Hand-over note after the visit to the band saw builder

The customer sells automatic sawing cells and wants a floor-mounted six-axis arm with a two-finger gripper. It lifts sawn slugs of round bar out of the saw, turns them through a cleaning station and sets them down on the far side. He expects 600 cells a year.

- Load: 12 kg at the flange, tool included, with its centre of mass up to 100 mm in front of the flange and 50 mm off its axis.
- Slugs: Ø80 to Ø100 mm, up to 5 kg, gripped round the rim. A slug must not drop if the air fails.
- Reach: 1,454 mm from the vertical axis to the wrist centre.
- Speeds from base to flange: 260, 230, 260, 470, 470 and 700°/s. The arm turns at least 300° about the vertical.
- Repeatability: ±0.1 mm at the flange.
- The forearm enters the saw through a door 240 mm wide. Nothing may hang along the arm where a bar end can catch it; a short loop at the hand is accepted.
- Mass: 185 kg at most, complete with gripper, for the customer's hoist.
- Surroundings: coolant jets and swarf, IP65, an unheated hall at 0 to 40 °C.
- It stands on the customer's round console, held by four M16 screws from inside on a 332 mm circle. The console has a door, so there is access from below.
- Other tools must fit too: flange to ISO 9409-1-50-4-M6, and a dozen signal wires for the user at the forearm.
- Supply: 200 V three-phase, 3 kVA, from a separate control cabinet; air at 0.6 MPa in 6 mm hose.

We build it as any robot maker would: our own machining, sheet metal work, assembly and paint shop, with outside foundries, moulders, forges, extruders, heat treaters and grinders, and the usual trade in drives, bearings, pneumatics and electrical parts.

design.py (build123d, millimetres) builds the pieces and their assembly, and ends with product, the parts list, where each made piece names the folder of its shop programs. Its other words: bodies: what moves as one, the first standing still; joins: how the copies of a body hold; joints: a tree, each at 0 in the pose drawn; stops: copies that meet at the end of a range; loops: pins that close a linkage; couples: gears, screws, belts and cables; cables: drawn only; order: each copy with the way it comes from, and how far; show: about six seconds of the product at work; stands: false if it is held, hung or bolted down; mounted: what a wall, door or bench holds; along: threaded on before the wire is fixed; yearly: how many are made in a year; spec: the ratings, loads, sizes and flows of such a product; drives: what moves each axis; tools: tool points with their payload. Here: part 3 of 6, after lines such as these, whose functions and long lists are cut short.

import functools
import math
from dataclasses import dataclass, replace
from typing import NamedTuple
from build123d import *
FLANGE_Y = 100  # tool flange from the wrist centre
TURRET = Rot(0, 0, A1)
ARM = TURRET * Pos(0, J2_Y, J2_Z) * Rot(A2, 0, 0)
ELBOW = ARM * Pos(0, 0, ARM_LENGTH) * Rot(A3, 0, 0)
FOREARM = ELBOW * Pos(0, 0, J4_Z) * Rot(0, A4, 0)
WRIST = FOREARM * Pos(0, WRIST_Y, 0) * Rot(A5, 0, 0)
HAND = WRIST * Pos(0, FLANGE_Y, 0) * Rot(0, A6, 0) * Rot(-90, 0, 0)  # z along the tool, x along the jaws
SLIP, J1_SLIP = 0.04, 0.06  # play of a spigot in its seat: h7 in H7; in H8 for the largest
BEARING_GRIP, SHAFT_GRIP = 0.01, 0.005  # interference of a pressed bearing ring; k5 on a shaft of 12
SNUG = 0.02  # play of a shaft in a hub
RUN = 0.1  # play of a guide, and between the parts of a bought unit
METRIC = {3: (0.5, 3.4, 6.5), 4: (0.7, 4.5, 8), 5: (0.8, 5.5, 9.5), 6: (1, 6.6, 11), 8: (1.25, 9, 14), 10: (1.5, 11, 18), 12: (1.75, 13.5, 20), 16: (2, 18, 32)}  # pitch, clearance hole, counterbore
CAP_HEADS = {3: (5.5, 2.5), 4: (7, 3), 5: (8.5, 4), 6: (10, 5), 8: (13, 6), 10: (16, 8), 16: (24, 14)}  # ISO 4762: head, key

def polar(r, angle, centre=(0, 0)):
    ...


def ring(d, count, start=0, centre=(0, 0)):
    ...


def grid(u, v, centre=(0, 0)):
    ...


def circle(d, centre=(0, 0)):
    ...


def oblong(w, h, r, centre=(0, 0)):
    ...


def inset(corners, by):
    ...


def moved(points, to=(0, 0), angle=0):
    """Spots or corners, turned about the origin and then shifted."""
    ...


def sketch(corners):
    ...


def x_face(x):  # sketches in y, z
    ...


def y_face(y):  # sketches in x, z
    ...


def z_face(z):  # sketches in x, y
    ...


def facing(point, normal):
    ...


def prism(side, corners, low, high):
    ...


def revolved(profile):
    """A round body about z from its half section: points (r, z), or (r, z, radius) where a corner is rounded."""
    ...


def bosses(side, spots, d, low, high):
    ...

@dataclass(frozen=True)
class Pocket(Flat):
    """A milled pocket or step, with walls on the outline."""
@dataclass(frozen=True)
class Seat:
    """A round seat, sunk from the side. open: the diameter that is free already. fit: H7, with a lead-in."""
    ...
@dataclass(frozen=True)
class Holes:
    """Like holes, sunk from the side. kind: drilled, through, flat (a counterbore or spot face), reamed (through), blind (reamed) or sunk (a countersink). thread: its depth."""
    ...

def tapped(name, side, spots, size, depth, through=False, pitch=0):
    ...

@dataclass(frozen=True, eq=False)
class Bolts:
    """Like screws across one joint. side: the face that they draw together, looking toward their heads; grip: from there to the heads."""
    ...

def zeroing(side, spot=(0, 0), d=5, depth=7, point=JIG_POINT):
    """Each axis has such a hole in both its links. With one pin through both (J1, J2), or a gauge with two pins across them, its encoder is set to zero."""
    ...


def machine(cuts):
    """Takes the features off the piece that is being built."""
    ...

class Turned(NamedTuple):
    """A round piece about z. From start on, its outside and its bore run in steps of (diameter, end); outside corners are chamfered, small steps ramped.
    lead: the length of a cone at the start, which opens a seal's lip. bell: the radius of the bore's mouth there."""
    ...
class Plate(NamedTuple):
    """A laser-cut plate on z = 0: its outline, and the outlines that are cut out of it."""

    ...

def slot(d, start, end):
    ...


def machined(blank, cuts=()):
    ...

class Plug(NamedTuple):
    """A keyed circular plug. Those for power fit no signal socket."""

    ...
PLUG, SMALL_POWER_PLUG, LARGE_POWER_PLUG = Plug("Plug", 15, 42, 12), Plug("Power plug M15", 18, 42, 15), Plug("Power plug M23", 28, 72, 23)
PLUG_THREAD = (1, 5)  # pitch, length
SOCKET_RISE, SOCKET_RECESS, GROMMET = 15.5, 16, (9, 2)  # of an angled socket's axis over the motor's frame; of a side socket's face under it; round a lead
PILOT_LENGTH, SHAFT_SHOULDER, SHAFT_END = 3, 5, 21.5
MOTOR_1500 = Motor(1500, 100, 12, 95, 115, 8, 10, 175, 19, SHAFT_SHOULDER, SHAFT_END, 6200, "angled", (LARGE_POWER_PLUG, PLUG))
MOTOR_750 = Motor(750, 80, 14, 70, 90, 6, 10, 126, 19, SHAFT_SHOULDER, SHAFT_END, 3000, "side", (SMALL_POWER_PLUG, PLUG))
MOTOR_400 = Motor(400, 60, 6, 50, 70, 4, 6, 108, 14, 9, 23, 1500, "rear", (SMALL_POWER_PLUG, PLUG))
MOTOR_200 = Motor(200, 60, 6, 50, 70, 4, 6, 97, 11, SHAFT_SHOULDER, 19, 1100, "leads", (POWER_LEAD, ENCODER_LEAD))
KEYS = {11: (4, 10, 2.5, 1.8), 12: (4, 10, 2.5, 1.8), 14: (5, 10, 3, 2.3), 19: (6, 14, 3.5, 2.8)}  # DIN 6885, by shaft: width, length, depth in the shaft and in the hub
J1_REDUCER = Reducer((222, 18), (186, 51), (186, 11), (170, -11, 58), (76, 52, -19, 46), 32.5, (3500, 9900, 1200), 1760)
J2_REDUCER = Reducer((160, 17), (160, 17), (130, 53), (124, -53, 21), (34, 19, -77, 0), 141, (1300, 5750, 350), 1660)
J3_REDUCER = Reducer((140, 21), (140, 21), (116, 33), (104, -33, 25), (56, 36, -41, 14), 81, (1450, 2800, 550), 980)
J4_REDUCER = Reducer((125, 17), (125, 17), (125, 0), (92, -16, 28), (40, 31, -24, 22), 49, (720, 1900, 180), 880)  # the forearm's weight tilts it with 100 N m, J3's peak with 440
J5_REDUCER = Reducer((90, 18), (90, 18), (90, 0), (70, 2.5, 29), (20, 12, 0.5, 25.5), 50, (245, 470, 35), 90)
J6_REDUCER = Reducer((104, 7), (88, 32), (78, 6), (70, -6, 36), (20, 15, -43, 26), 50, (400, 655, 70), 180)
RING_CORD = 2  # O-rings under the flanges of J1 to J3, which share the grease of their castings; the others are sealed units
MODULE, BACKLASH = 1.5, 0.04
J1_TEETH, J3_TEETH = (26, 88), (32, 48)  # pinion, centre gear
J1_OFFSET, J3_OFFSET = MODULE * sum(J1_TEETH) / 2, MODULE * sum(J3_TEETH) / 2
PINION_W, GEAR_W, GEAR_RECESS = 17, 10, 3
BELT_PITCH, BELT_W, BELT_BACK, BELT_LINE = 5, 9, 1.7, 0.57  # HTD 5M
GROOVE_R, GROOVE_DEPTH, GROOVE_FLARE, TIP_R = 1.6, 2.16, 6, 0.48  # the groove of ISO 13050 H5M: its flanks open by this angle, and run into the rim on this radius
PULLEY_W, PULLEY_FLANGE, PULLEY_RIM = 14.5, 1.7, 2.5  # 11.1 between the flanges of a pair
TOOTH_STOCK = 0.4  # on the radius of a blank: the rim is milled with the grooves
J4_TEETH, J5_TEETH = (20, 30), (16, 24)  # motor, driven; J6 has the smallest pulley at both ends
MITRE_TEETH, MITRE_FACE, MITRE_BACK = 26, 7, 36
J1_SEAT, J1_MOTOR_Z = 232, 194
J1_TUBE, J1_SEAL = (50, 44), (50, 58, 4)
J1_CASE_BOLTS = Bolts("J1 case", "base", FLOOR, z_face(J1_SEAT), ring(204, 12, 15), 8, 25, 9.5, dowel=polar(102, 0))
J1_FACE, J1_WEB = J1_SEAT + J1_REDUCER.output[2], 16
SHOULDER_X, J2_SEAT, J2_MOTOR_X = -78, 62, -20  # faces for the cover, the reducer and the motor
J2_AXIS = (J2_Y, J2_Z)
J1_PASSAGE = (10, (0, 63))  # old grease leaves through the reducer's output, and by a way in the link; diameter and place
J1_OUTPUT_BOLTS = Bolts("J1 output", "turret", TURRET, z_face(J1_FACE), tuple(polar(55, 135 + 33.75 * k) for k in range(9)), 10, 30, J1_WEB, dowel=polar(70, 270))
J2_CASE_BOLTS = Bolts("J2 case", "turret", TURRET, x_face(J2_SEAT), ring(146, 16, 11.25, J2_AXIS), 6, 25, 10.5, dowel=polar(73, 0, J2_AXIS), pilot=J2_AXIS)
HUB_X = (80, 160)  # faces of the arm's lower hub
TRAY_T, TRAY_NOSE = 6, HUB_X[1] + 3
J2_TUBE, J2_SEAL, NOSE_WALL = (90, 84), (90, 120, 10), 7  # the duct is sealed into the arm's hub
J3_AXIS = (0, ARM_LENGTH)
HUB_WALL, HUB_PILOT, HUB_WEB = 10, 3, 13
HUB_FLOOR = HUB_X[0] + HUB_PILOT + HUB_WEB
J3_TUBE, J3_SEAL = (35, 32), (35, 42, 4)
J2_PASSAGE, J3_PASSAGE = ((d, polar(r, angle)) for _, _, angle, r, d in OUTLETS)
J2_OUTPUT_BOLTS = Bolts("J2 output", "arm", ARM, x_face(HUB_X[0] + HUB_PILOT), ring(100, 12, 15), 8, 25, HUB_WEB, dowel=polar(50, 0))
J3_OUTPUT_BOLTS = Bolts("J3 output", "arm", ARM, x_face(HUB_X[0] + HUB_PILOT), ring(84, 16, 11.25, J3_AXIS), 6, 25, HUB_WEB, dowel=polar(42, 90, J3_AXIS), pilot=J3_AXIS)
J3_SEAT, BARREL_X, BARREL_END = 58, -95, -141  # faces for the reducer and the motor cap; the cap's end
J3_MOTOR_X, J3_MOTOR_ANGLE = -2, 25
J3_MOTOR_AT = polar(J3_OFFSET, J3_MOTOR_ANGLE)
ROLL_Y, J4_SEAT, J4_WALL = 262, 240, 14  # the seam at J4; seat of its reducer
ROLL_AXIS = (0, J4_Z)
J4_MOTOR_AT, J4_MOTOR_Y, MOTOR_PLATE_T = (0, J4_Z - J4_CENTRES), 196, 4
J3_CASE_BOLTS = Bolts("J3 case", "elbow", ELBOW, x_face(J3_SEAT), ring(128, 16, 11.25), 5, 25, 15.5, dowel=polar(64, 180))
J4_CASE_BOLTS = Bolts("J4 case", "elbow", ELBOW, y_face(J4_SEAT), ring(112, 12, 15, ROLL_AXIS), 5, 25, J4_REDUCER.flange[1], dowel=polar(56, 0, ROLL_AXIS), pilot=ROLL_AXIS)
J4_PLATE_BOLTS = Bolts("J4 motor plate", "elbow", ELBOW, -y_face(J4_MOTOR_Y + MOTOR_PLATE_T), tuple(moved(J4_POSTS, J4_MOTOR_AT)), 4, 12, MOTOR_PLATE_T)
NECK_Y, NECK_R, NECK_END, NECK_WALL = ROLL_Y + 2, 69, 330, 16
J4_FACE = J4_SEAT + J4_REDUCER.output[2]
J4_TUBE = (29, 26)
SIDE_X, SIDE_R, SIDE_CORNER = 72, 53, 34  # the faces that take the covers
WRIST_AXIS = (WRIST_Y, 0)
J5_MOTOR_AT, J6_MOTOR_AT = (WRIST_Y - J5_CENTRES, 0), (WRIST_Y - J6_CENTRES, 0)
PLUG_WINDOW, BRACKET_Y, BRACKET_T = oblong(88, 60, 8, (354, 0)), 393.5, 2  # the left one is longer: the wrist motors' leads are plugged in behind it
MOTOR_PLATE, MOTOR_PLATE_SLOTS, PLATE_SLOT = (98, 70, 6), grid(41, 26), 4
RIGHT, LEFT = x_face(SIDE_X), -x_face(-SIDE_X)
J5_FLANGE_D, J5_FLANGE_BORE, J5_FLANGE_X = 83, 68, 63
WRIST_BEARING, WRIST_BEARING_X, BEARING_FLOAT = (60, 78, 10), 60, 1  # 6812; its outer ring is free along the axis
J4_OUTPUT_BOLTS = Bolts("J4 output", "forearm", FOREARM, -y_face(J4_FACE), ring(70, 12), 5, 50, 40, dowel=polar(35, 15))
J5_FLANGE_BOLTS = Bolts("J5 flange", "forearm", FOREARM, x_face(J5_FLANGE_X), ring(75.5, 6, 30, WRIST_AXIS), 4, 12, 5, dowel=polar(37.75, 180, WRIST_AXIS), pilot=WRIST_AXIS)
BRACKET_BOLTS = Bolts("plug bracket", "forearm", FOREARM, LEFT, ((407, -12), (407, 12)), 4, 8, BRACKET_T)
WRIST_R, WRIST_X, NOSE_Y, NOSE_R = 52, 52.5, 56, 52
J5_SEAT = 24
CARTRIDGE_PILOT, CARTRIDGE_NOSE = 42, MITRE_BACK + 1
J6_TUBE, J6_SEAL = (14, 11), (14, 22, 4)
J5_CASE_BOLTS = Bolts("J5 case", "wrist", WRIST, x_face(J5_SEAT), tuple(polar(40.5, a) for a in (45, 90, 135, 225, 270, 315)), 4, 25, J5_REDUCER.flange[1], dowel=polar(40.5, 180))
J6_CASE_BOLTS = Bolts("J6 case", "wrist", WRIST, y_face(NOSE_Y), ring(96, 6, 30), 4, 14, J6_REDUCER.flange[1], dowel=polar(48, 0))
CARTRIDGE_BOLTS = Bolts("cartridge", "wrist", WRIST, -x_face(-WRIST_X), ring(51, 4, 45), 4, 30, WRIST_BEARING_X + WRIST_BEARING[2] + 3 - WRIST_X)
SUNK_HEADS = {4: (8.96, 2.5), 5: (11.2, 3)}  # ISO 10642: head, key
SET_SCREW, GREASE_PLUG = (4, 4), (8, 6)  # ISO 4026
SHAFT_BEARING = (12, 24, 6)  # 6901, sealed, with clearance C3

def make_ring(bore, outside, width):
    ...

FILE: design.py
def plug_sockets(side, spots, plug=PLUG):
    pitch, depth = PLUG_THREAD
    return Holes("sockets", side, tuple(spots), plug.thread, depth + 2, "flat", depth + 2, pitch)


def make_key(shaft):
    w, length, _, _ = KEYS[shaft]
    return prism(x_face(0), slot(w, (0, w / 2), (0, length - w / 2)), 0, w)


def key_place(shaft, shoulder):
    """On the side toward +x, 1 from the shoulder."""
    return Pos(shaft / 2 - KEYS[shaft][2], 0, shoulder + 1)


def key_seat(shaft, shoulder):
    w, length, sunk, _ = KEYS[shaft]
    return Pocket("key seat", x_face(shaft / 2 - sunk), slot(w, (0, shoulder + 1 + w / 2), (0, shoulder + 1 + length - w / 2)), height=sunk + 0.5)


def keyway_sizes(shaft):
    """Its width, and how far it reaches from the axis."""
    return KEYS[shaft][0] + SNUG, shaft / 2 + KEYS[shaft][3]


def keyway(shaft, low, high):
    width, reach = keyway_sizes(shaft)
    with BuildPart() as part:
        with Locations((0, 0, low)):
            Box(reach, width, high - low, align=(Align.MIN, Align.CENTER, Align.MIN))
    return part.part


def end_tap(side, size=4):
    """For the screw and washer that clamp a hub to its shoulder."""
    return tapped("shaft end", side, ((0, 0),), size, 2 * size)


def countersink(washer, size):
    return Holes("countersink", z_face(washer.end), ((0, 0),), SUNK_HEADS[size][0], SUNK_HEADS[size][0] / 2, "sunk")


# ================================================================ motors
JOURNAL = 4  # the rotor's journals are this much thicker than its shaft


def motor_frame(motor, low, high):
    """A length of the frame: square, its corners cut away for the screws."""
    across = motor.pcd - CAP_HEADS[motor.screw][0] - 3
    with BuildPart() as part:
        with BuildSketch(Plane.XY.offset(low)):
            Rectangle(motor.square, motor.square)
            Rectangle(across, across, rotation=45, mode=Mode.INTERSECT)
        extrude(amount=high - low)
    return part.part


def rotor_steps(motor):
    """Code disc, brake disc, magnets and journals, from the rear."""
    rear, cup, journal = -motor.length, motor.cup, motor.shaft + JOURNAL
    return rear + 4, (
        (motor.square / 6, rear + 6), (6, rear + cup + 3), (motor.square * 0.7, rear + cup + 6), (journal, rear + 2 * cup + 4),
        (motor.square * 0.5, -motor.flange - 4), (journal, motor.shoulder))


def rotor_room(motor):
    start, steps = rotor_steps(motor)
    wide = [d > after for (d, _), (after, _) in zip(steps, (*steps[1:], (0, 0)))]
    return Turned(start - RUN / 2, tuple((d + RUN, end + (RUN if thick else -RUN) / 2) for (d, end), thick in zip(steps, wide)), chamfer=0.01).solid()


def make_stator(motor):
    with BuildPart() as part:
        add(motor_frame(motor, 2 * motor.cup - motor.length, -motor.flange))
        add(prism(z_face(0), oblong(motor.square, motor.square, motor.corner), -motor.flange, 0))
        add(Turned(-1, ((motor.pilot - SLIP, PILOT_LENGTH),)).solid())
        add(rotor_room(motor), mode=Mode.SUBTRACT)
        machine([Holes("flange", z_face(0), motor.spots, METRIC[motor.screw][1], motor.flange, "through")])
    return part.part


def make_brake(motor):
    with BuildPart() as part:
        add(motor_frame(motor, motor.cup - motor.length, 2 * motor.cup - motor.length))
        add(rotor_room(motor), mode=Mode.SUBTRACT)
    return part.part


def motor_sockets(motor):
    side, spots = motor.sockets
    return [plug_sockets(side, (spot,), plug) for spot, plug in zip(spots, motor.plugs) if isinstance(plug, Plug)]


def make_encoder(motor):
    side, spots = motor.sockets
    with BuildPart() as part:
        add(motor_frame(motor, -motor.length, motor.cup - motor.length))
        add(rotor_room(motor), mode=Mode.SUBTRACT)
        if motor.outlet == "leads":
            add(bosses(side, spots, GROMMET[0], 0, GROMMET[1]))
        else:
            if motor.outlet == "angled":
                add([prism(side, slot(plug.thread + 3, (x, y), (x, y + SOCKET_RISE)), 4 - motor.cup, 0) for (x, y), plug in zip(spots, motor.plugs)])
            elif motor.outlet == "side":
                split(bisect_by=side.plane, keep=Keep.BOTTOM)
            machine(motor_sockets(motor))
    return part.part


def shaft_flat(d, low, high, depth):
    """A flat on the side toward +x."""
    return Pocket("flat", x_face(d / 2 - depth), oblong(d + 20, high - low, 0.5, (0, (low + high) / 2)), height=depth + 1)


def rotor_cuts(motor):
    return [key_seat(motor.shaft, motor.shoulder), end_tap(z_face(motor.end), 5 if motor.shaft == MOTOR_1500.shaft else 4)]


def make_rotor(motor):
    start, steps = rotor_steps(motor)
    return machined(Turned(start, (*steps, (motor.shaft - SNUG, motor.end)), chamfer=0.3), rotor_cuts(motor))


J1_STATOR = z_face(J1_MOTOR_Z).place(0, J1_OFFSET)
J2_STATOR = TURRET * x_face(J2_MOTOR_X).place(*J2_AXIS)
J3_STATOR = ELBOW * x_face(J3_MOTOR_X).place(*J3_MOTOR_AT, J3_MOTOR_ANGLE - 90)
J4_STATOR = ELBOW * y_face(J4_MOTOR_Y).place(*J4_MOTOR_AT, 90)
J5_STATOR = FOREARM * RIGHT.place(*J5_MOTOR_AT, -90)
J6_STATOR = FOREARM * LEFT.place(*J6_MOTOR_AT)
J1_ROTOR = J1_STATOR * Rot(0, 0, 90 + 180 / J1_TEETH[0])  # a gap faces the centre gear's tooth
J3_ROTOR = J3_STATOR * Rot(0, 0, 90 + 180 / J3_TEETH[0])
MOTORS = ((MOTOR_1500, J1_STATOR), (MOTOR_1500, J2_STATOR), (MOTOR_750, J3_STATOR), (MOTOR_400, J4_STATOR), (MOTOR_200, J5_STATOR), (MOTOR_200, J6_STATOR))
MOTOR_BODIES = ("base", "turret", "elbow", "elbow", "forearm", "forearm")
MOTOR_OUTLETS = [(plug, body, stator * motor.sockets[0].place(*spot)) for (motor, stator), body in zip(MOTORS, MOTOR_BODIES) for plug, spot in zip(motor.plugs, motor.sockets[1])]

# ---------------------------------------------------------------- the leads of J5 and J6 end on a bracket in the forearm's left window
BRACKET_W, BRACKET_FOOT, BRACKET_LEG, BRACKET_BEND, BRACKET_CORNER = 40, 21, 50, 2, 3  # width; outside lengths; inside radius of the bend
BRACKET_AT, BRACKET_FACE = FOREARM * x_face(-SIDE_X - BRACKET_T).place(BRACKET_Y, 0, 180), x_face(0)
LEAD_SPOTS = [(plug, (side * 10, z)) for z in (19, 38) for plug, side in zip(MOTOR_200.plugs, (-1, 1))]  # J5, J6; the latches look outward
LEAD_PLACES = [(plug, "forearm", BRACKET_AT * BRACKET_FACE.place(y, z, math.copysign(90, -y))) for plug, (y, z) in LEAD_SPOTS]
BRACKET_WINDOWS = [oblong(plug.h + 0.2, plug.w + 0.2, 0.5, spot) for plug, spot in LEAD_SPOTS]
BRACKET_HOLES = BRACKET_BOLTS.seen_from(BRACKET_AT).spots
MOTOR_PLUGS = [*MOTOR_OUTLETS[:-len(LEAD_PLACES)], *LEAD_PLACES]


def make_plug_bracket():
    t = BRACKET_T
    with BuildPart() as part:
        with BuildSketch(Plane.XZ) as section:
            Polygon((-BRACKET_FOOT, 0), (0, 0), (0, BRACKET_LEG), (-t, BRACKET_LEG), (-t, t), (-BRACKET_FOOT, t), align=None)
            for corner, radius in (((0, 0, 0), BRACKET_BEND + t), ((-t, t, 0), BRACKET_BEND)):
                fillet(section.vertices().sort_by_distance(corner)[0], radius)
        extrude(amount=BRACKET_W / 2, both=True)
        fillet(part.edges().filter_by(Axis.Z).group_by(Axis.X)[0] + part.edges().filter_by(Axis.X).group_by(Axis.Z)[-1], BRACKET_CORNER)
        add([*(prism(BRACKET_FACE, window, -t, 0) for window in BRACKET_WINDOWS), *bosses(z_face(0), BRACKET_HOLES, METRIC[4][1], 0, t)], mode=Mode.SUBTRACT)
    return part.part


# ================================================================ reducers
RACE, RACE_Z = 2, (4, 8)  # the main bearing, drawn as a rib in its groove
RING_GROOVE = (2.6, 1.5)  # width, depth
FLUTE_D = 14  # in J6's case, over each of its screws
J5_FACE, J5_PILOT = J5_SEAT + J5_REDUCER.output[2], (40, 2)
J6_FACE = NOSE_Y + J6_REDUCER.output[2] - FLANGE_Y  # behind the tool flange's face
DRIVE_FLAT = 1  # on the J6 reducer's input
MITRE_FRONT, SHIM_T, RING_NUT = 16, 1, (20, 25, 3)  # M20 x 1
J6_SHOULDER = (26, MITRE_BACK + SHIM_T - NOSE_Y)

J1_CASE = z_face(J1_SEAT).place()
J2_CASE = TURRET * x_face(J2_SEAT).place(*J2_AXIS)
J3_CASE = ELBOW * x_face(J3_SEAT).place()
J4_CASE = ELBOW * y_face(J4_SEAT).place(*ROLL_AXIS)
J5_CASE = WRIST * x_face(J5_SEAT).place()
J6_CASE = WRIST * y_face(NOSE_Y).place()
J1_OUTPUT = TURRET * z_face(J1_SEAT).place()
J2_OUTPUT = ARM * x_face(J2_SEAT).place()
J3_OUTPUT = ARM * x_face(J3_SEAT).place(*J3_AXIS)
J4_OUTPUT = FOREARM * y_face(J4_SEAT).place()
J5_OUTPUT = FOREARM * x_face(J5_SEAT).place(*WRIST_AXIS)
J6_OUTPUT = HAND * z_face(NOSE_Y - FLANGE_Y).place()
J1_INPUT = J1_CASE * Rot(0, 0, 90)
J3_INPUT = J3_CASE * Rot(0, 0, J3_MOTOR_ANGLE)
J6_INPUT = J6_CASE * Rot(0, 0, 180 / MITRE_TEETH)

J1_GEAR_BOLTS = Bolts("J1 gear", "J1 input", J1_INPUT, -z_face(J1_REDUCER.shaft[2]), ring(64, 6), 4, 10, 3)
J3_GEAR_BOLTS = Bolts("J3 gear", "J3 input", J3_INPUT, -z_face(J3_REDUCER.shaft[2]), ring(46, 6), 4, 10, 3)
J4_PULLEY_BOLTS = Bolts("J4 pulley", "J4 input", J4_CASE, -z_face(J4_REDUCER.shaft[2]), ring(35.5, 6), 3, 16, 11)
J5_OUTPUT_BOLTS = Bolts("J5 output", "forearm", FOREARM, x_face(J5_FACE), ring(56, 8, 0, WRIST_AXIS), 4, 25, J5_FLANGE_X + J5_FLANGE_BOLTS.grip - J5_FACE, dowel=polar(28, 22.5, WRIST_AXIS), pilot=WRIST_AXIS)
J6_OUTPUT_BOLTS = Bolts("J6 output", "hand", HAND, z_face(J6_FACE), ring(60, 8, 22.5), 4, 12, 3.5, dowel=polar(30, 135))
CASE_BOLTS = {
    J1_REDUCER: J1_CASE_BOLTS.seen_from(J1_CASE), J2_REDUCER: J2_CASE_BOLTS.seen_from(J2_CASE), J3_REDUCER: J3_CASE_BOLTS.seen_from(J3_CASE),
    J4_REDUCER: J4_CASE_BOLTS.seen_from(J4_CASE), J5_REDUCER: J5_CASE_BOLTS.seen_from(J5_CASE), J6_REDUCER: J6_CASE_BOLTS.seen_from(J6_CASE)}


def output_holes(bolts, frame, reducer=None, passage=None):
    """Threads and dowel hole in an output, and its passage for grease."""
    seen = bolts.seen_from(frame)
    return [seen.tapped(), seen.pinned(), *([Holes("grease passage", seen.side, passage[1:], passage[0], reducer.output[2] - reducer.output[1], "through")] if passage else [])]


J4_THROUGH = J4_OUTPUT_BOLTS.seen_from(J4_OUTPUT)
OUTPUT_CUTS = {
    J1_REDUCER: output_holes(J1_OUTPUT_BOLTS, J1_OUTPUT, J1_REDUCER, J1_PASSAGE),
    J2_REDUCER: output_holes(J2_OUTPUT_BOLTS, J2_OUTPUT, J2_REDUCER, J2_PASSAGE),
    J3_REDUCER: output_holes(J3_OUTPUT_BOLTS, J3_OUTPUT, J3_REDUCER, J3_PASSAGE),
    J4_REDUCER: [*J4_THROUGH.cleared(J4_REDUCER.output[2] - J4_REDUCER.output[1] - J4_THROUGH.grip), J4_THROUGH.pinned(True)],
    J5_REDUCER: [*output_holes(J5_OUTPUT_BOLTS, J5_OUTPUT), Seat("pilot", z_face(J5_REDUCER.output[2]), J5_PILOT[0], J5_PILOT[1] + 0.3)],
    J6_REDUCER: output_holes(J6_OUTPUT_BOLTS, J6_OUTPUT)}
OUTPUT_BORES = {J1_REDUCER: J1_TUBE[0] + 1, J2_REDUCER: 12, J3_REDUCER: J3_TUBE[0] + 1, J4_REDUCER: J4_TUBE[0] + 1, J5_REDUCER: 22, J6_REDUCER: J6_TUBE[0]}
INPUT_CUTS = {
    J1_REDUCER: [J1_GEAR_BOLTS.tapped()],
    J3_REDUCER: [J3_GEAR_BOLTS.tapped()],
    J4_REDUCER: [J4_PULLEY_BOLTS.tapped()],
    J6_REDUCER: [shaft_flat(J6_REDUCER.shaft[0], J6_REDUCER.shaft[2] - 1, J6_SHOULDER[1] - SHIM_T / 2, DRIVE_FLAT)]}
OPEN_REDUCERS = (J1_REDUCER, J2_REDUCER, J3_REDUCER)
CYCLOIDAL = (*OPEN_REDUCERS, J4_REDUCER)


def ring_bore(reducer):
    return reducer.spigot[0] + 1


def make_reducer_case(reducer):
    (flange, thickness), (front, top), (spigot, length) = reducer.flange, reducer.front, reducer.spigot
    outside = [(spigot - (J1_SLIP if reducer == J1_REDUCER else SLIP), 0)] * (length > 0) + [(flange - SLIP, thickness)] + [(front, top)] * (top > thickness)
    bore, bolts, rear = reducer.output[0] + RUN, CASE_BOLTS[reducer], reducer.output[1]
    back = [(reducer.shaft[0] + RUN, rear - 0.5)] * (rear > 0)  # a closed case carries the input's rear bearing
    with BuildPart() as part:
        add(Turned(-length, tuple(outside), (*back, (bore, RACE_Z[0]), (bore + 2 * RACE, RACE_Z[1]), (bore, top))).solid())
        if reducer in OPEN_REDUCERS:
            middle = ring_bore(reducer) + RING_CORD
            add(make_ring(middle - RING_GROOVE[0], middle + RING_GROOVE[0], RING_GROOVE[1]), mode=Mode.SUBTRACT)
        if reducer == J6_REDUCER:
            add(bosses(z_face(0), bolts.spots, FLUTE_D, thickness, top), mode=Mode.SUBTRACT)
        machine([*bolts.cleared(thickness - bolts.grip), bolts.pinned(True)])
    return part.part


def make_reducer_output(reducer):
    (d, rear, front), (shaft, _, _, end) = reducer.output, reducer.shaft
    outside = ((d - SLIP, RACE_Z[0] + RUN / 2), (d + 2 * RACE, RACE_Z[1] - RUN / 2), (d - SLIP, front))
    bore = ((shaft + RUN / 2, end - 8), (shaft + 2 * RACE + RUN, end - 4), (shaft + RUN / 2, end + 1), (OUTPUT_BORES[reducer], front))
    with BuildPart() as part:
        add(machined(Turned(rear, outside, bore), OUTPUT_CUTS[reducer]))
        if reducer == J2_REDUCER:  # not hollow: its cap keeps the grease in
            add(prism(z_face(front), circle(OUTPUT_BORES[reducer] + 2), -4, -1))
    return part.part


def bore_flat(bore, low, high):
    """What fills a bore up to the flat of its shaft."""
    return prism(x_face(bore / 2 - DRIVE_FLAT + SNUG), oblong(10, high - low - 2, 0.5, (0, (low + high) / 2)), 0, 2)


def make_reducer_input(reducer):
    d, bore, rear, end = reducer.shaft
    shoulder = ((d - SNUG, J6_SHOULDER[1]), (J6_SHOULDER[0], reducer.output[1] - 0.5)) * (reducer == J6_REDUCER)
    with BuildPart() as part:
        add(Turned(rear, (*shoulder, (d - SNUG, end - 8 + RUN / 2), (d + 2 * RACE, end - 4 - RUN / 2), (d - SNUG, end)), ((bore, end),)).solid())
        if reducer == J2_REDUCER:
            add(keyway(bore, rear, rear + SHAFT_END), mode=Mode.SUBTRACT)
        elif reducer == J5_REDUCER:
            add(keyway(bore, rear, end), mode=Mode.SUBTRACT)
        else:
            machine(INPUT_CUTS[reducer])
    return part.part


# ================================================================ spur stages of J1 and J3
PRESSURE_ANGLE = 20
WASHER_D, WASHER_T = 26, 3.5
PINION_TOP = SHAFT_SHOULDER + PINION_W
J1_PINION_BOLT, J3_PINION_BOLT = (
    Bolts("pinion", body, rotor, z_face(SHAFT_END), ((0, 0),), 5, 12, PINION_TOP + WASHER_T - SHAFT_END, "ISO10642")
    for body, rotor in (("J1 rotor", J1_ROTOR), ("J3 rotor", J3_ROTOR)))
PINION_WASHER = Turned(PINION_TOP, ((WASHER_D, PINION_TOP + WASHER_T),), ((METRIC[5][1], PINION_TOP + WASHER_T),), 0.3)
WASHER_CUTS = [countersink(PINION_WASHER, 5)]


def half_tooth(teeth, r):
    """Half the angle that an involute tooth takes up at that radius."""
    def involute(angle):
        return math.tan(angle) - angle

    pitch, pressure = MODULE * teeth / 2, math.radians(PRESSURE_ANGLE)
    base = pitch * math.cos(pressure)
    return math.degrees((math.pi * MODULE / 2 - BACKLASH) / (2 * pitch) + involute(pressure) - involute(math.acos(min(base / r, 1))))


def gear_outline(teeth):
    """A tooth stands on +x."""
    pitch, step = MODULE * teeth / 2, 360 / teeth
    radii = (pitch - 0.95 * MODULE, pitch, pitch + MODULE)
    edges = []
    for k in range(teeth):
        rise, fall, after = ([polar(r, n * step + side * half_tooth(teeth, r)) for r in radii] for n, side in ((k, -1), (k, 1), (k + 1, -1)))
        root = polar(pitch - 1.25 * MODULE, (k + 0.5) * step)
        edges += [Edge.make_three_point_arc(*points) for points in (rise, (rise[2], polar(radii[2], k * step), fall[2]), fall[::-1], (fall[0], root, after[0]))]
    return Face(Wire(edges))


def pinion_blank(teeth):
    return Turned(SHAFT_SHOULDER, ((MODULE * (teeth + 2), PINION_TOP),), ((MOTOR_1500.shaft, PINION_TOP),))


def gear_blank(teeth, reducer):
    d, bore, rear, _ = reducer.shaft
    return Turned(rear + GEAR_RECESS - GEAR_W, ((MODULE * (teeth + 2), rear + GEAR_RECESS),), ((bore, rear), (d, rear + GEAR_RECESS)))


def gear_cuts(bolts):
    return bolts.cleared(GEAR_W - GEAR_RECESS - bolts.grip)


def toothed(blank, teeth):
    with BuildPart() as part:
        extrude(Plane.XY.offset(blank.start) * gear_outline(teeth), blank.end - blank.start, dir=(0, 0, 1))
        add(revolved([(0, blank.start), *blank.contour(True), (0, blank.end)]), mode=Mode.SUBTRACT)
    return part.part


def make_pinion(teeth):
    with BuildPart() as part:
        add(toothed(pinion_blank(teeth), teeth))
        add(keyway(MOTOR_1500.shaft, SHAFT_SHOULDER, PINION_TOP), mode=Mode.SUBTRACT)
    return part.part


def make_centre_gear(teeth, reducer, bolts):
    with BuildPart() as part:
        add(toothed(gear_blank(teeth, reducer), teeth))
        machine(gear_cuts(bolts))
    return part.part


def make_j1_pinion():
    return make_pinion(J1_TEETH[0])


def make_j3_pinion():
    return make_pinion(J3_TEETH[0])


def make_j1_gear():
    return make_centre_gear(J1_TEETH[1], J1_REDUCER, J1_GEAR_BOLTS)


def make_j3_gear():
    return make_centre_gear(J3_TEETH[1], J3_REDUCER, J3_GEAR_BOLTS)


def make_pinion_washer():
    return machined(PINION_WASHER, WASHER_CUTS)


# ================================================================ cable tubes: pressed into the loose piece on the bench, free at the other end
COLLAR_T = 3
J1_PRESS, J2_PRESS, J3_PRESS, J4_PRESS, J6_PRESS = 0.08, 0.09, 0.05, 0.04, 0.03  # as much as each tube's wall bears


def hanging_tube(tube, press, free_end, seat, collar, wider=8):
    d, bore = tube
    return Turned(free_end, ((d - RUN, seat), (d + press, collar), (d + wider, collar + COLLAR_T)), ((bore, collar + COLLAR_T),), 0.4, 3)


J1_TUBE_FORM = hanging_tube(J1_TUBE, J1_PRESS, J1_MOTOR_Z + 2, J1_FACE, J1_FACE + J1_WEB)
J2_TUBE_FORM = hanging_tube(J2_TUBE, J2_PRESS, HUB_X[1] - J2_SEAL[2] - 1, TRAY_NOSE, TRAY_NOSE + NOSE_WALL, 4)
J3_TUBE_FORM = hanging_tube(J3_TUBE, J3_PRESS, J3_MOTOR_X + 2, HUB_FLOOR - HUB_WEB, HUB_FLOOR)
J4_TUBE_FORM = Turned(J4_MOTOR_Y + 8, ((J4_TUBE[0] - RUN, J4_FACE + 0.2), (J4_TUBE[0] + 3, J4_FACE + COLLAR_T), (J4_TUBE[0] + J4_PRESS, J4_FACE + NECK_WALL)), ((J4_TUBE[1], J4_FACE + NECK_WALL),))
J6_TUBE_FORM = hanging_tube(J6_TUBE, J6_PRESS, 2 - WRIST_R - FLANGE_Y, J6_FACE - 9, J6_FACE, 4)._replace(chamfer=0.3, lead=2)

# Where the harness bends at a tube's mouth, it runs in a plastic liner with a bell. J4's also reaches past the pulley, its screws and the motor's plate.
LINER_PRESS = 0.1  # in a tube that is bored to size, so that the acetal still grips in the cold
J3_LINER_BORE, J3_BELL, J4_LINER_BORE, J4_BELL = 28, (36, 6, 3.5), 22, (37, 8, 6)  # a bell's diameter, length and radius
J4_LINER_Y = 170
J3_LINER = Turned(-J3_BELL[1], ((J3_BELL[0], 0), (J3_TUBE[1] + LINER_PRESS, 49)), ((J3_LINER_BORE, 49),), bell=J3_BELL[2])
J3_LINERS = [ARM * side.place(*J3_AXIS) for side in (-x_face(J3_TUBE_FORM.end), x_face(J3_TUBE_FORM.start))]
J4_LINER = Turned(
    J4_LINER_Y, ((J4_BELL[0], J4_LINER_Y + J4_BELL[1]), (J4_TUBE[0] - 1, J4_TUBE_FORM.start), (J4_TUBE[1] + LINER_PRESS, J4_TUBE_FORM.end + 3)), ((J4_LINER_BORE, J4_TUBE_FORM.end + 3),), bell=J4_BELL[2])


def make_j3_liner():
    return machined(J3_LINER)


def make_j4_liner():
    return machined(J4_LINER)


def make_j1_tube():
    return machined(J1_TUBE_FORM)


def make_j2_tube():
    return machined(J2_TUBE_FORM)


def make_j3_tube():
    return machined(J3_TUBE_FORM)


def make_j4_tube():
    return machined(J4_TUBE_FORM)


def make_j6_tube():
    return machined(J6_TUBE_FORM)


# ================================================================ belt stages of J4, J5 and J6
class Pulley(NamedTuple):
    """An HTD 5M pulley with its flange on z = 0. A groove and the keyway lie on +x; one that is screwed to a hollow shaft has a recess for it instead."""

    teeth: int
    bore: int
    recess: tuple = ()  # diameter, depth

    @property
    def r(self):
        return round(self.teeth * BELT_PITCH / (2 * math.pi) - BELT_LINE, 2)

    @property
    def blank(self):
        return Turned(0, ((2 * (self.r + PULLEY_RIM), PULLEY_FLANGE), (2 * (self.r + TOOTH_STOCK), PULLEY_W)), (*[self.recess] * bool(self.recess), (self.bore, PULLEY_W)), 0.3)

    @property
    def outline(self):
        """Each groove is a hollow between two rounded tips."""
        bottom, tips, flare = self.r - GROOVE_DEPTH + GROOVE_R, self.r - TIP_R, math.radians(GROOVE_FLARE)
        half = GROOVE_FLARE + math.degrees(math.asin((GROOVE_R + TIP_R - bottom * math.sin(flare)) / tips))
        groove = [(*polar(tips, -half), TIP_R), (bottom, 0, -GROOVE_R), (*polar(tips, half), TIP_R)]
        return [corner for k in range(self.teeth) for corner in moved(groove, angle=360 * k / self.teeth)]


def make_pulley(pulley):
    with BuildPart() as part:
        add(pulley.blank.solid())
        with BuildSketch(Plane.XY.offset(PULLEY_FLANGE)):
            Circle(pulley.r + PULLEY_RIM)
            add(sketch(pulley.outline), mode=Mode.SUBTRACT)
        extrude(amount=PULLEY_W, mode=Mode.SUBTRACT)
        if pulley.recess:
            machine(PULLEY_30_CUTS)
        else:
            add(keyway(pulley.bore, 0, PULLEY_W), mode=Mode.SUBTRACT)
    return part.part


PULLEY_16, PULLEY_24 = Pulley(J5_TEETH[0], MOTOR_200.shaft), Pulley(J5_TEETH[1], MOTOR_200.shaft)
PULLEY_20, PULLEY_30 = Pulley(J4_TEETH[0], MOTOR_400.shaft), Pulley(J4_TEETH[1], J4_TUBE[0] + 1, (J4_REDUCER.shaft[0], PULLEY_W - J4_PULLEY_BOLTS.grip))
J4_DRIVER, J5_DRIVER, J6_DRIVER = (stator * Pos(0, 0, motor.shoulder) for motor, stator in MOTORS[3:])
J4_PULLEY = J4_CASE * (-z_face(J4_MOTOR_Y + MOTOR_400.shoulder + PULLEY_W - J4_SEAT)).place()  # the driven pulleys have their flange on the other side
J5_PULLEY = FOREARM * (-RIGHT.up(MOTOR_200.shoulder + PULLEY_W)).place(*WRIST_AXIS)
J6_PULLEY = WRIST * (-LEFT.up(MOTOR_200.shoulder + PULLEY_W)).place()
PULLEY_30_CUTS = J4_PULLEY_BOLTS.seen_from(J4_PULLEY).cleared()
END_GAP = 0.5  # a shaft ends this far inside its hub, so that the washer clamps the hub
PULLEY_WASHER = Turned(0, ((18, 3),), ((METRIC[4][1], 3),), 0.3)
PULLEY_WASHER_CUTS = [countersink(PULLEY_WASHER, 4)]


def make_pulley_washer():
    return machined(PULLEY_WASHER, PULLEY_WASHER_CUTS)


def make_pulley_16():
    return make_pulley(PULLEY_16)


def make_pulley_20():
    return make_pulley(PULLEY_20)


def make_pulley_24():
    return make_pulley(PULLEY_24)


def make_pulley_30():
    return make_pulley(PULLEY_30)


def make_belt(motor, driver, driven, centres):
    """From the motor along +x."""
    # the belt's back only: its teeth, which fill the pulleys' grooves, are left off
    inside = [(0, 0, driver.r), (centres, 0, driven.r)]
    with BuildPart() as part:
        with BuildSketch(Plane.XY.offset(motor.shoulder + (PULLEY_W - BELT_W) / 2)):
            add(sketch(inset(inside, -BELT_BACK)))
            add(sketch(inside), mode=Mode.SUBTRACT)
        extrude(amount=BELT_W)
    return part.part


def tension_slots(spots):
    return tuple(slot(METRIC[4][1], (u - PLATE_SLOT / 2, v), (u + PLATE_SLOT / 2, v)) for u, v in spots)


J4_PLATE_AT, J5_PLATE_AT, J6_PLATE_AT = J4_STATOR, FOREARM * RIGHT.place(*J5_MOTOR_AT), J6_STATOR  # x runs along the belt
J4_MOTOR_BOLTS, J5_MOTOR_BOLTS, J6_MOTOR_BOLTS = (
    Bolts("motor", body, plate, -z_face(0), MOTOR_200.spots, 4, 10, MOTOR_200.flange)
    for body, plate in (("elbow", J4_PLATE_AT), ("forearm", J5_PLATE_AT), ("forearm", J6_PLATE_AT)))
PILOT_WINDOW = circle(MOTOR_200.pilot + 0.5)
ROLL_PLATE_HALF = [(-28, -27, 3), (-13, -36, -6), (-2, -41, 4), (29, -41, 4)]
ROLL_PLATE = Plate(MOTOR_PLATE_T, [*ROLL_PLATE_HALF, *((u, -v, r) for u, v, r in reversed(ROLL_PLATE_HALF))], (PILOT_WINDOW, *tension_slots(J4_PLATE_BOLTS.seen_from(J4_PLATE_AT).spots)))
WRIST_PLATE = Plate(MOTOR_PLATE_T, oblong(*MOTOR_PLATE), (PILOT_WINDOW, *tension_slots(MOTOR_PLATE_SLOTS)))
MOTOR_PLATE_CUTS = [J4_MOTOR_BOLTS.tapped(MOTOR_PLATE_T)]


def make_roll_motor_plate():
    return machined(ROLL_PLATE, MOTOR_PLATE_CUTS)


def make_wrist_motor_plate():
    return machined(WRIST_PLATE, MOTOR_PLATE_CUTS)


# ================================================================ inside the wrist: z runs outward along the bend axis
BEND_RIGHT = FOREARM * x_face(0).place(*WRIST_AXIS)
BEND_LEFT = WRIST * (-x_face(0)).place()
BEARING_SHOULDER, SHAFT_COLLAR = 20.5, 15
PULLEY_SEAT = (SIDE_X + MOTOR_200.shoulder, SIDE_X + MOTOR_200.shoulder + PULLEY_W - END_GAP)
BEARING_SEAT, BEARING_BORE, FLOATING_BORE = SHAFT_BEARING[0] + SHAFT_GRIP, SHAFT_BEARING[1] - BEARING_GRIP, SHAFT_BEARING[1] + BEARING_GRIP
J5_FLANGE_END = J5_FLANGE_X + J5_FLANGE_BOLTS.grip
J5_BEARING_X = J5_FLANGE_END - SHAFT_BEARING[2]
CARTRIDGE_END = WRIST_X + CARTRIDGE_BOLTS.grip
CARTRIDGE_BEARINGS = (CARTRIDGE_NOSE, CARTRIDGE_END - SHAFT_BEARING[2])  # the first takes the gear's thrust; the second floats on a wave spring
WAVE_SPRING = (21.4, 23.6, 1)
SEAL_TRACK = (12, SHAFT_COLLAR, 12.5)  # a hardened and ground inner ring between the reducer's input and the bearing; the shaft's end screw clamps all three to its collar
BEND_SEAL, BEND_SEAL_X = (SHAFT_COLLAR, 21, 3), J5_FACE - J5_PILOT[1]  # the two seals keep the grease from the belts
MITRE_SEAL, MITRE_SEAL_X = (SHAFT_COLLAR, 21, 3), CARTRIDGE_BEARINGS[1] - 5
SHAFT_SHIM, REDUCER_SHIM = (12.05, 15.5, SHIM_T), (20.05, 28, SHIM_T)  # chosen on assembly, they set each gear's distance from the apex
PULLEY_SPACER = (*SHAFT_SHIM[:2], PULLEY_SEAT[0] - CARTRIDGE_END)
MITRE_HUB, MITRE_PLAY = 30, 0.13

BEND_FLANGE = Turned(
    BEND_SEAL_X,
    ((J5_PILOT[0] - SLIP, J5_FACE), (J5_FLANGE_BORE - SLIP, J5_FLANGE_X), (J5_FLANGE_D, J5_FLANGE_END)),
    ((BEND_SEAL[1], BEND_SEAL_X + BEND_SEAL[2]), (BEND_SEAL[0] + 2, BEND_SEAL_X + BEND_SEAL[2] + 2), (BEARING_SHOULDER, J5_BEARING_X - WAVE_SPRING[2]), (FLOATING_BORE, J5_FLANGE_END)))
BEND_FLANGE_CUTS = [cut for bolts in (J5_FLANGE_BOLTS.seen_from(BEND_RIGHT), J5_OUTPUT_BOLTS.seen_from(BEND_RIGHT)) for cut in (*bolts.cleared(), bolts.pinned(through=bolts.grip))]
J5_HUB_X = J5_SEAT + J5_REDUCER.shaft[2]
BEND_KEY = J5_HUB_X + 10
BEND_SHAFT = Turned(J5_HUB_X + END_GAP, ((J5_REDUCER.shaft[1] - SNUG, J5_BEARING_X), (BEARING_SEAT, J5_FLANGE_END), (SHAFT_COLLAR, PULLEY_SEAT[0]), (PULLEY_24.bore - SNUG, PULLEY_SEAT[1])))
PULLEY_END = [key_seat(PULLEY_16.bore, PULLEY_SEAT[0]), end_tap(z_face(PULLEY_SEAT[1]))]

BEND_SHAFT_CUTS = [key_seat(J5_REDUCER.shaft[1], BEND_KEY), end_tap(-z_face(BEND_SHAFT.start)), *PULLEY_END]
CARTRIDGE = Turned(
    CARTRIDGE_NOSE,
    ((CARTRIDGE_PILOT - SLIP, WRIST_X), (WRIST_BEARING[0] - 0.5, WRIST_BEARING_X), (WRIST_BEARING[0] + BEARING_GRIP, WRIST_BEARING_X + WRIST_BEARING[2]), (WRIST_BEARING[0] + 4, CARTRIDGE_END)),
    ((BEARING_BORE, CARTRIDGE_NOSE + SHAFT_BEARING[2]), (BEARING_SHOULDER, MITRE_SEAL_X - 2), (SHAFT_COLLAR + 2, MITRE_SEAL_X), (MITRE_SEAL[1], CARTRIDGE_BEARINGS[1] - WAVE_SPRING[2]), (FLOATING_BORE, CARTRIDGE_END)))
CARTRIDGE_CUTS = CARTRIDGE_BOLTS.seen_from(BEND_LEFT).cleared()
MITRE_SHAFT = Turned(MITRE_FRONT + END_GAP, (
    (SHAFT_BEARING[0] - SNUG, CARTRIDGE_NOSE), (BEARING_SEAT, CARTRIDGE_NOSE + SHAFT_BEARING[2]), (SHAFT_COLLAR, CARTRIDGE_BEARINGS[1]),
    (BEARING_SEAT, CARTRIDGE_END), (SHAFT_BEARING[0] - SNUG, PULLEY_SEAT[0] - END_GAP), (PULLEY_16.bore - SNUG, PULLEY_SEAT[1])))
MITRE_KEY = MITRE_FRONT + 6
MITRE_SHAFT_CUTS = [key_seat(SHAFT_BEARING[0], MITRE_KEY), end_tap(-z_face(MITRE_SHAFT.start)), *PULLEY_END]
SHAFT_MITRE, REDUCER_MITRE = BEND_LEFT, J6_INPUT * Pos(0, 0, -NOSE_Y)


def make_bend_flange():
    return machined(BEND_FLANGE, BEND_FLANGE_CUTS)


def make_bend_shaft():
    return machined(BEND_SHAFT, BEND_SHAFT_CUTS)


def make_cartridge():
    return machined(CARTRIDGE, CARTRIDGE_CUTS)


def make_mitre_shaft():
    return machined(MITRE_SHAFT, MITRE_SHAFT_CUTS)


def make_mitre_gear(bore):
    """A ground Zerol mitre gear. The cone's apex is the origin; a tooth, and the keyway or flat, lie on +x."""
    # its curved teeth, which bear 12 m/s and push no more along the axis than straight ones, are drawn straight
    cone = MODULE * MITRE_TEETH / math.sqrt(2)
    teeth, toe = 2 * cone / MODULE, 1 - MITRE_FACE / cone  # of the back cone, unrolled; size at the small end

    def on_cone(size, height):
        return size * (cone + height) / math.sqrt(2), size * (cone - height) / math.sqrt(2)

    def gap(size):
        flank = [(height, (cone + height) * math.radians(180 / teeth - half_tooth(teeth, cone + height)) + MITRE_PLAY) for height in (-1.25 * MODULE, 0, 1.2 * MODULE)]
        plane = Plane((size * cone / math.sqrt(2), 0, size * cone / math.sqrt(2)), x_dir=(1, 0, -1), z_dir=(1, 0, 1))
        left, right = ([(size * height, side * size * half) for height, half in flank] for side in (1, -1))
        return plane * Face(Wire([Edge.make_three_point_arc(*right), Edge.make_line(right[2], left[2]), Edge.make_three_point_arc(*left[::-1]), Edge.make_line(left[0], right[0])]))

    face = (on_cone(toe, -1.6 * MODULE)[0], MITRE_FRONT)
    with BuildPart() as space:
        loft([gap(toe - 0.05), gap(1.05)], ruled=True)
    with BuildPart() as part:
        back = on_cone(1, -2.5 * MODULE)
        add(revolved([(bore / 2, face[1]), face, on_cone(toe, MODULE), on_cone(1, MODULE), back, (MITRE_HUB / 2, back[1]), (MITRE_HUB / 2, MITRE_BACK), (bore / 2, MITRE_BACK)]))
        with PolarLocations(0, MITRE_TEETH, 180 / MITRE_TEETH):
            add(space.part, mode=Mode.SUBTRACT)
        if bore in KEYS:
            add(keyway(bore, MITRE_FRONT, MITRE_BACK), mode=Mode.SUBTRACT)
        else:
            add(bore_flat(bore, MITRE_FRONT, MITRE_BACK))
    return part.part


class Hub(NamedTuple):
    """A keyed hub, which a screw and washer in the shaft's end clamp to its shoulder."""

    body: str
    shaft: int
    key: Location
    face: Location  # under the washer


def pulley_hub(body, shaft, frame, shoulder):
    return Hub(body, shaft, frame * key_place(shaft, shoulder), frame * Pos(0, 0, shoulder + PULLEY_W))


HUBS = [
    *(pulley_hub(f"J{n} rotor", motor.shaft, stator, motor.shoulder) for n, (motor, stator) in enumerate(MOTORS[3:], 4)),
    pulley_hub("J5 input", PULLEY_24.bore, BEND_RIGHT, PULLEY_SEAT[0]),
    pulley_hub("mitre shaft", PULLEY_16.bore, BEND_LEFT, PULLEY_SEAT[0]),
    Hub("mitre shaft", SHAFT_BEARING[0], SHAFT_MITRE * key_place(SHAFT_BEARING[0], MITRE_KEY), SHAFT_MITRE * (-z_face(MITRE_FRONT)).place()),
    Hub("J5 input", J5_REDUCER.shaft[1], BEND_RIGHT * key_place(J5_REDUCER.shaft[1], BEND_KEY), BEND_RIGHT * (-z_face(J5_HUB_X)).place())]
END_SCREWS = [Bolts("shaft end", hub.body, hub.face, z_face(-END_GAP), ((0, 0),), 4, 10, END_GAP + PULLEY_WASHER.end, "ISO10642") for hub in HUBS]

# ================================================================ tool flange and adapter
TOOL_FLANGE_D, TOOL_RECESS = 80, 2
TOOL_PCD, TOOL_PILOT, TOOL_DOWEL = 50, 31.5, 6  # ISO 9409-1-50-4-M6
TOOL_DOWEL_AT, TOOL_DOWEL_LENGTH = polar(TOOL_PCD / 2, 45), 12
ADAPTER_D, ADAPTER_T, ADAPTER_SPIGOT, ADAPTER_BORE = 63, 24, 4, 20
ADAPTER_RIM = (80, 11)  # round, and wider than the gripper's neck, to take its four screws
ADAPTER_BOLTS = Bolts("adapter", "hand", HAND, z_face(0), ring(TOOL_PCD, 4), 6, 20, 13)
GRIPPER_BOLTS = Bolts("gripper", "hand", HAND, z_face(ADAPTER_T), grid(26, 24), 4, 25, 19.5)
TOOL_FLANGE = Turned(J6_FACE - TOOL_RECESS, ((TOOL_FLANGE_D, 0),), ((J6_REDUCER.output[0], J6_FACE), (TOOL_PILOT, 0)))
TOOL_FLANGE_CUTS = [
    *J6_OUTPUT_BOLTS.cleared(-J6_FACE - J6_OUTPUT_BOLTS.grip),
    J6_OUTPUT_BOLTS.pinned(through=-J6_FACE),
    zeroing(-y_face(-TOOL_FLANGE_D / 2), (0, J6_FACE / 2), depth=5),
    ADAPTER_BOLTS.tapped(-J6_FACE),
    Holes("dowel", z_face(0), (TOOL_DOWEL_AT,), TOOL_DOWEL, -J6_FACE, "reamed")]
ADAPTER = Turned(-ADAPTER_SPIGOT, ((TOOL_PILOT - SLIP, 0), (ADAPTER_D, ADAPTER_T - ADAPTER_RIM[1]), (ADAPTER_RIM[0], ADAPTER_T)), ((ADAPTER_BORE, ADAPTER_T),))
ADAPTER_CUTS = [
    *ADAPTER_BOLTS.cleared(ADAPTER_T - ADAPTER_BOLTS.grip),
    GRIPPER_BOLTS.tapped(),
    Holes("dowel", -z_face(0), (TOOL_DOWEL_AT,), TOOL_DOWEL + 0.1, 7)]


def make_tool_flange():
    return machined(TOOL_FLANGE, TOOL_FLANGE_CUTS)


def make_adapter():
    return machined(ADAPTER, ADAPTER_CUTS)


# ================================================================ gripper: a piston pushes a wedge, whose pins run in slanted slots of the jaws
BODY_Z, SHOULDER_Z, BODY_END = 29, 60, 100
NECK_W, BODY_W, BODY_T, BODY_CORNER = 64, 104, 70, 2
BORE, BORE_END, ROD, ROD_SEAL = 56, 58, 10, (10, 16, 4)  # a bore of 40 would leave no margin on wet slugs
CAP_SPIGOT, CAP_PILOT, CAP_RING = 2, 2, (58, 1.5)
PISTON_T, PISTON_HUB, PISTON_RING = 7, (20, 1), (51, 2.5)
STROKE, JAW_STROKE, JAW_OPEN = 18, 16, 5.5  # as drawn, each jaw stands open by JAW_OPEN; by 1.4 on a slug of 80, by 14.2 on one of 105
GUIDE_Z, JAW_W, JAW_X, JAW_TOP = 66, 24, (1, 52), 102
RIBS, RIB_W, RIB_H = (73, 83, 93), 4, 3
WEDGE_W, WEDGE_T, WEDGE_H, WEDGE_Z = 58, 10, 10, GUIDE_Z + 0.5
PIN_X, PIN_D, PIN_LENGTH, PIN_PRESS = 24, 6, 24, 0.03  # the pins are pressed in, and run between the walls of the guideway
PIN_Z = WEDGE_Z + WEDGE_H / 2
FORK_END, FORK_W, FORK_TOP = WEDGE_W / 2, WEDGE_T + 0.4, 95  # the jaw's slot for the wedge
PORT_X, PORT_Z, PORT_THREAD, AIR_WAY = 17, 57, 5, 2.5
SWITCH_GROOVE = (4, 2)  # width, depth
SENSOR_BLOCK, SENSOR_NOSE, NOSE_OFFSET, SENSOR_SCREW, SENSOR_SETTING = (16, 30, 9), 4, 6, 9, 0.8  # a bracket is set by its slot, that far each way
SWITCH_POINTS = (0.7, 15.2)  # how far a jaw is open when the end of its fork passes each nose: shut with no slug, and open
SENSOR_WAY = slot(8, (NECK_W / 2 + 4.5, 0), (BODY_W / 2 + 5, 0))
FINGER_T, FINGER_BAR, FINGER_X, FINGER_END, FINGER_TIP = 20, 15, (9, 65), 214, 8
FINGER_SCREWS = (15, 31)
PAD_W, PAD_H, PAD_MIDDLE, PAD_ANGLE = 28, 16, 205, 12
TOOTH_PITCH, TOOTH_DEPTH = 2, 0.8  # the pads are serrated
SLUG_D, SLUG_T, SLUG_Z = 88, 18, 200

PISTON_LIFT = STROKE * JAW_OPEN / JAW_STROKE
PISTON_AT = HAND * Pos(0, 0, PISTON_LIFT)
JAWS = [HAND * Rot(0, 0, turn) * Pos(JAW_OPEN, 0, 0) for turn in (0, 180)]
JAW_BODIES = ("right jaw", "left jaw")
PISTON_Z = BODY_Z + CAP_SPIGOT
PAD_BACK = FINGER_X[1] - FINGER_TIP
PAD_APEX = SLUG_D / 2 / math.cos(math.radians(PAD_ANGLE)) - JAW_OPEN
SENSORS = [  # the first has its nose inward, the second outward
    HAND * Rot(0, 0, turn) * (-z_face(SHOULDER_Z)).place(FORK_END + FORK_W / 2 + opening + side * NOSE_OFFSET, 0, turn)
    for turn, side, opening in zip((0, 180), (1, -1), SWITCH_POINTS)]

PISTON_BOLT = Bolts("piston", "piston", PISTON_AT, z_face(WEDGE_Z), ((0, 0),), 4, 20, WEDGE_H)
FINGER_BOLTS = [Bolts("finger", body, jaw, z_face(JAW_TOP), tuple((x, 0) for x in FINGER_SCREWS), 5, 20, FINGER_BAR) for body, jaw in zip(JAW_BODIES, JAWS)]
PAD_BOLTS = [Bolts("pad", body, jaw, x_face(PAD_BACK), ((-5, PAD_MIDDLE), (5, PAD_MIDDLE)), 4, 16, FINGER_TIP, "ISO7380") for body, jaw in zip(JAW_BODIES, JAWS)]
SENSOR_BOLTS = [Bolts("sensor", "hand", sensor, z_face(0), ((0, -SENSOR_SCREW),), 3, 12, SENSOR_BLOCK[2] - 2) for sensor in SENSORS]

CAP_OUTLINE = oblong(NECK_W, BODY_T, BODY_CORNER)
CAP_GROOVE = (CAP_RING[0] - 0.6, CAP_RING[0] + 3.6, 1.15)  # inside, outside, depth


def make_gripper_cap():
    with BuildPart() as part:
        add(prism(z_face(0), CAP_OUTLINE, ADAPTER_T, BODY_Z))
        add(prism(z_face(ADAPTER_T), circle(ADAPTER_BORE - SLIP), -CAP_PILOT, 0))
        add(prism(z_face(BODY_Z), circle(BORE - RUN), 0, CAP_SPIGOT))
        chamfer([part.edges().sort_by(Axis.Z)[k] for k in (0, -1)], 0.4)
        add(Pos(0, 0, BODY_Z - CAP_GROOVE[2]) * make_ring(*CAP_GROOVE), mode=Mode.SUBTRACT)
        machine(GRIPPER_CAP_CUTS)
    return part.part


GRIPPER_CAP_CUTS = [Holes("screws", z_face(BODY_Z), GRIPPER_BOLTS.spots, METRIC[4][1], BODY_Z - ADAPTER_T, "through")]
FRONT = y_face(BODY_T / 2)
PORTS = ((-PORT_X, PORT_Z), (PORT_X, PORT_Z))  # opens, closes
RISER = (-PORT_X, BODY_T / 2 - 6)  # plugged way from the cap's face to the first port
MOUTH_R = BORE / 2 - 2.7  # a way at 45 degrees joins it to the bore, short of the piston's ring
MOUTH = Vector(*polar(MOUTH_R, math.degrees(math.atan2(RISER[1], RISER[0]))), BODY_Z)
CROSSING = Vector(*RISER, BODY_Z + math.hypot(*RISER) - MOUTH_R)
RISER_PLUG = HAND * (-z_face(BODY_Z + 0.3)).place(*RISER)
GRIPPER_BODY_CUTS = [
    Seat("bore", -z_face(BODY_Z), BORE, BORE_END - BODY_Z),
    Holes("rod", -z_face(BORE_END), ((0, 0),), ROD, GUIDE_Z - BORE_END, "reamed"),
    *(Pocket("way for a switch", -z_face(GUIDE_Z + 0.5), moved(SENSOR_WAY, angle=turn), height=GUIDE_Z + 0.5 - SHOULDER_Z) for turn in (0, 180)),
    *(bolts.seen_from(HAND).tapped(GUIDE_Z - SHOULDER_Z) for bolts in SENSOR_BOLTS),
    Holes("screw heads", z_face(BODY_END), GRIPPER_BOLTS.spots, METRIC[4][2], BODY_END - ADAPTER_T - GRIPPER_BOLTS.grip, "flat"),
    Holes("screws", -z_face(BODY_Z), GRIPPER_BOLTS.spots, METRIC[4][1], ADAPTER_T + GRIPPER_BOLTS.grip - BODY_Z, "through"),
    Seat("rod seal", -z_face(BORE_END), ROD_SEAL[1], ROD_SEAL[2]),  # the air presses it onto its shoulder
    tapped("riser plug", -z_face(BODY_Z), (RISER,), SET_SCREW[0], SET_SCREW[1] + 1.5),
    Holes("riser", -z_face(BODY_Z), (RISER,), AIR_WAY, PORT_Z - BODY_Z),
    tapped("ports", FRONT, PORTS, PORT_THREAD, 6),
    Holes("closing way", FRONT.up(-8), PORTS[1:], AIR_WAY, 12),
    Holes("opening way", facing(MOUTH, MOUTH - CROSSING), ((0, 0),), AIR_WAY, (MOUTH - CROSSING).length)]


def make_gripper_body():
    with BuildPart() as part:
        add(prism(z_face(0), CAP_OUTLINE, BODY_Z, SHOULDER_Z))
        add(prism(z_face(0), oblong(BODY_W, BODY_T, BODY_CORNER), SHOULDER_Z, BODY_END))
        with BuildSketch(Plane.YZ):  # guideway
            with Locations((0, GUIDE_Z)):
                Rectangle(JAW_W + RUN, BODY_END - GUIDE_Z, align=(Align.CENTER, Align.MIN))
            with Locations(*((0, z) for z in RIBS)):
                Rectangle(JAW_W + 2 * RIB_H + 0.4, RIB_W)
        extrude(amount=BODY_W, both=True, mode=Mode.SUBTRACT)
        with BuildSketch():  # grooves for magnetic switches
            with Locations((0, BODY_T / 2), (0, -BODY_T / 2)):
                Rectangle(SWITCH_GROOVE[0], 2 * SWITCH_GROOVE[1])
        extrude(amount=BODY_END, mode=Mode.SUBTRACT)
        machine(GRIPPER_BODY_CUTS)
    return part.part


PISTON_FACE = PISTON_Z + PISTON_HUB[1]
PISTON = Turned(PISTON_Z, ((PISTON_HUB[0], PISTON_FACE), (BORE - RUN, PISTON_FACE + PISTON_T), (PISTON_HUB[0], PISTON_FACE + PISTON_T + PISTON_HUB[1]), (ROD - 0.06, WEDGE_Z)), chamfer=0.3)
PISTON_CUTS = [PISTON_BOLT.tapped(), Holes("pin spanner", -z_face(PISTON_Z), ring(12, 2), 3, 3)]
PISTON_GROOVE = (BORE - 4.2, 3.2)  # diameter, width


def make_piston():
    with BuildPart() as part:
        add(PISTON.solid())
        add(Pos(0, 0, PISTON_FACE + (PISTON_T - PISTON_GROOVE[1]) / 2) * make_ring(PISTON_GROOVE[0], BORE, PISTON_GROOVE[1]), mode=Mode.SUBTRACT)
        machine(PISTON_CUTS)
    return part.part


WEDGE = oblong(WEDGE_W, WEDGE_H, 3, (0, PIN_Z))
WEDGE_CUTS = [Holes("pins", y_face(WEDGE_T / 2), ((-PIN_X, PIN_Z), (PIN_X, PIN_Z)), PIN_D - PIN_PRESS, WEDGE_T, "reamed"), *PISTON_BOLT.cleared()]


def make_wedge():
    with BuildPart() as part:
        add(prism(y_face(0), WEDGE, -WEDGE_T / 2, WEDGE_T / 2))
        machine(WEDGE_CUTS)
    return part.part


JAW_SLOT = slot(PIN_D + RUN, (PIN_X + 0.5, PIN_Z - 0.5 * STROKE / JAW_STROKE), (PIN_X - JAW_STROKE - 0.5, PIN_Z + STROKE + 0.5 * STROKE / JAW_STROKE))
JAW_FLOOR = GUIDE_Z + 0.5
JAW_CUTS = [FINGER_BOLTS[0].tapped(JAW_TOP - FORK_TOP)]
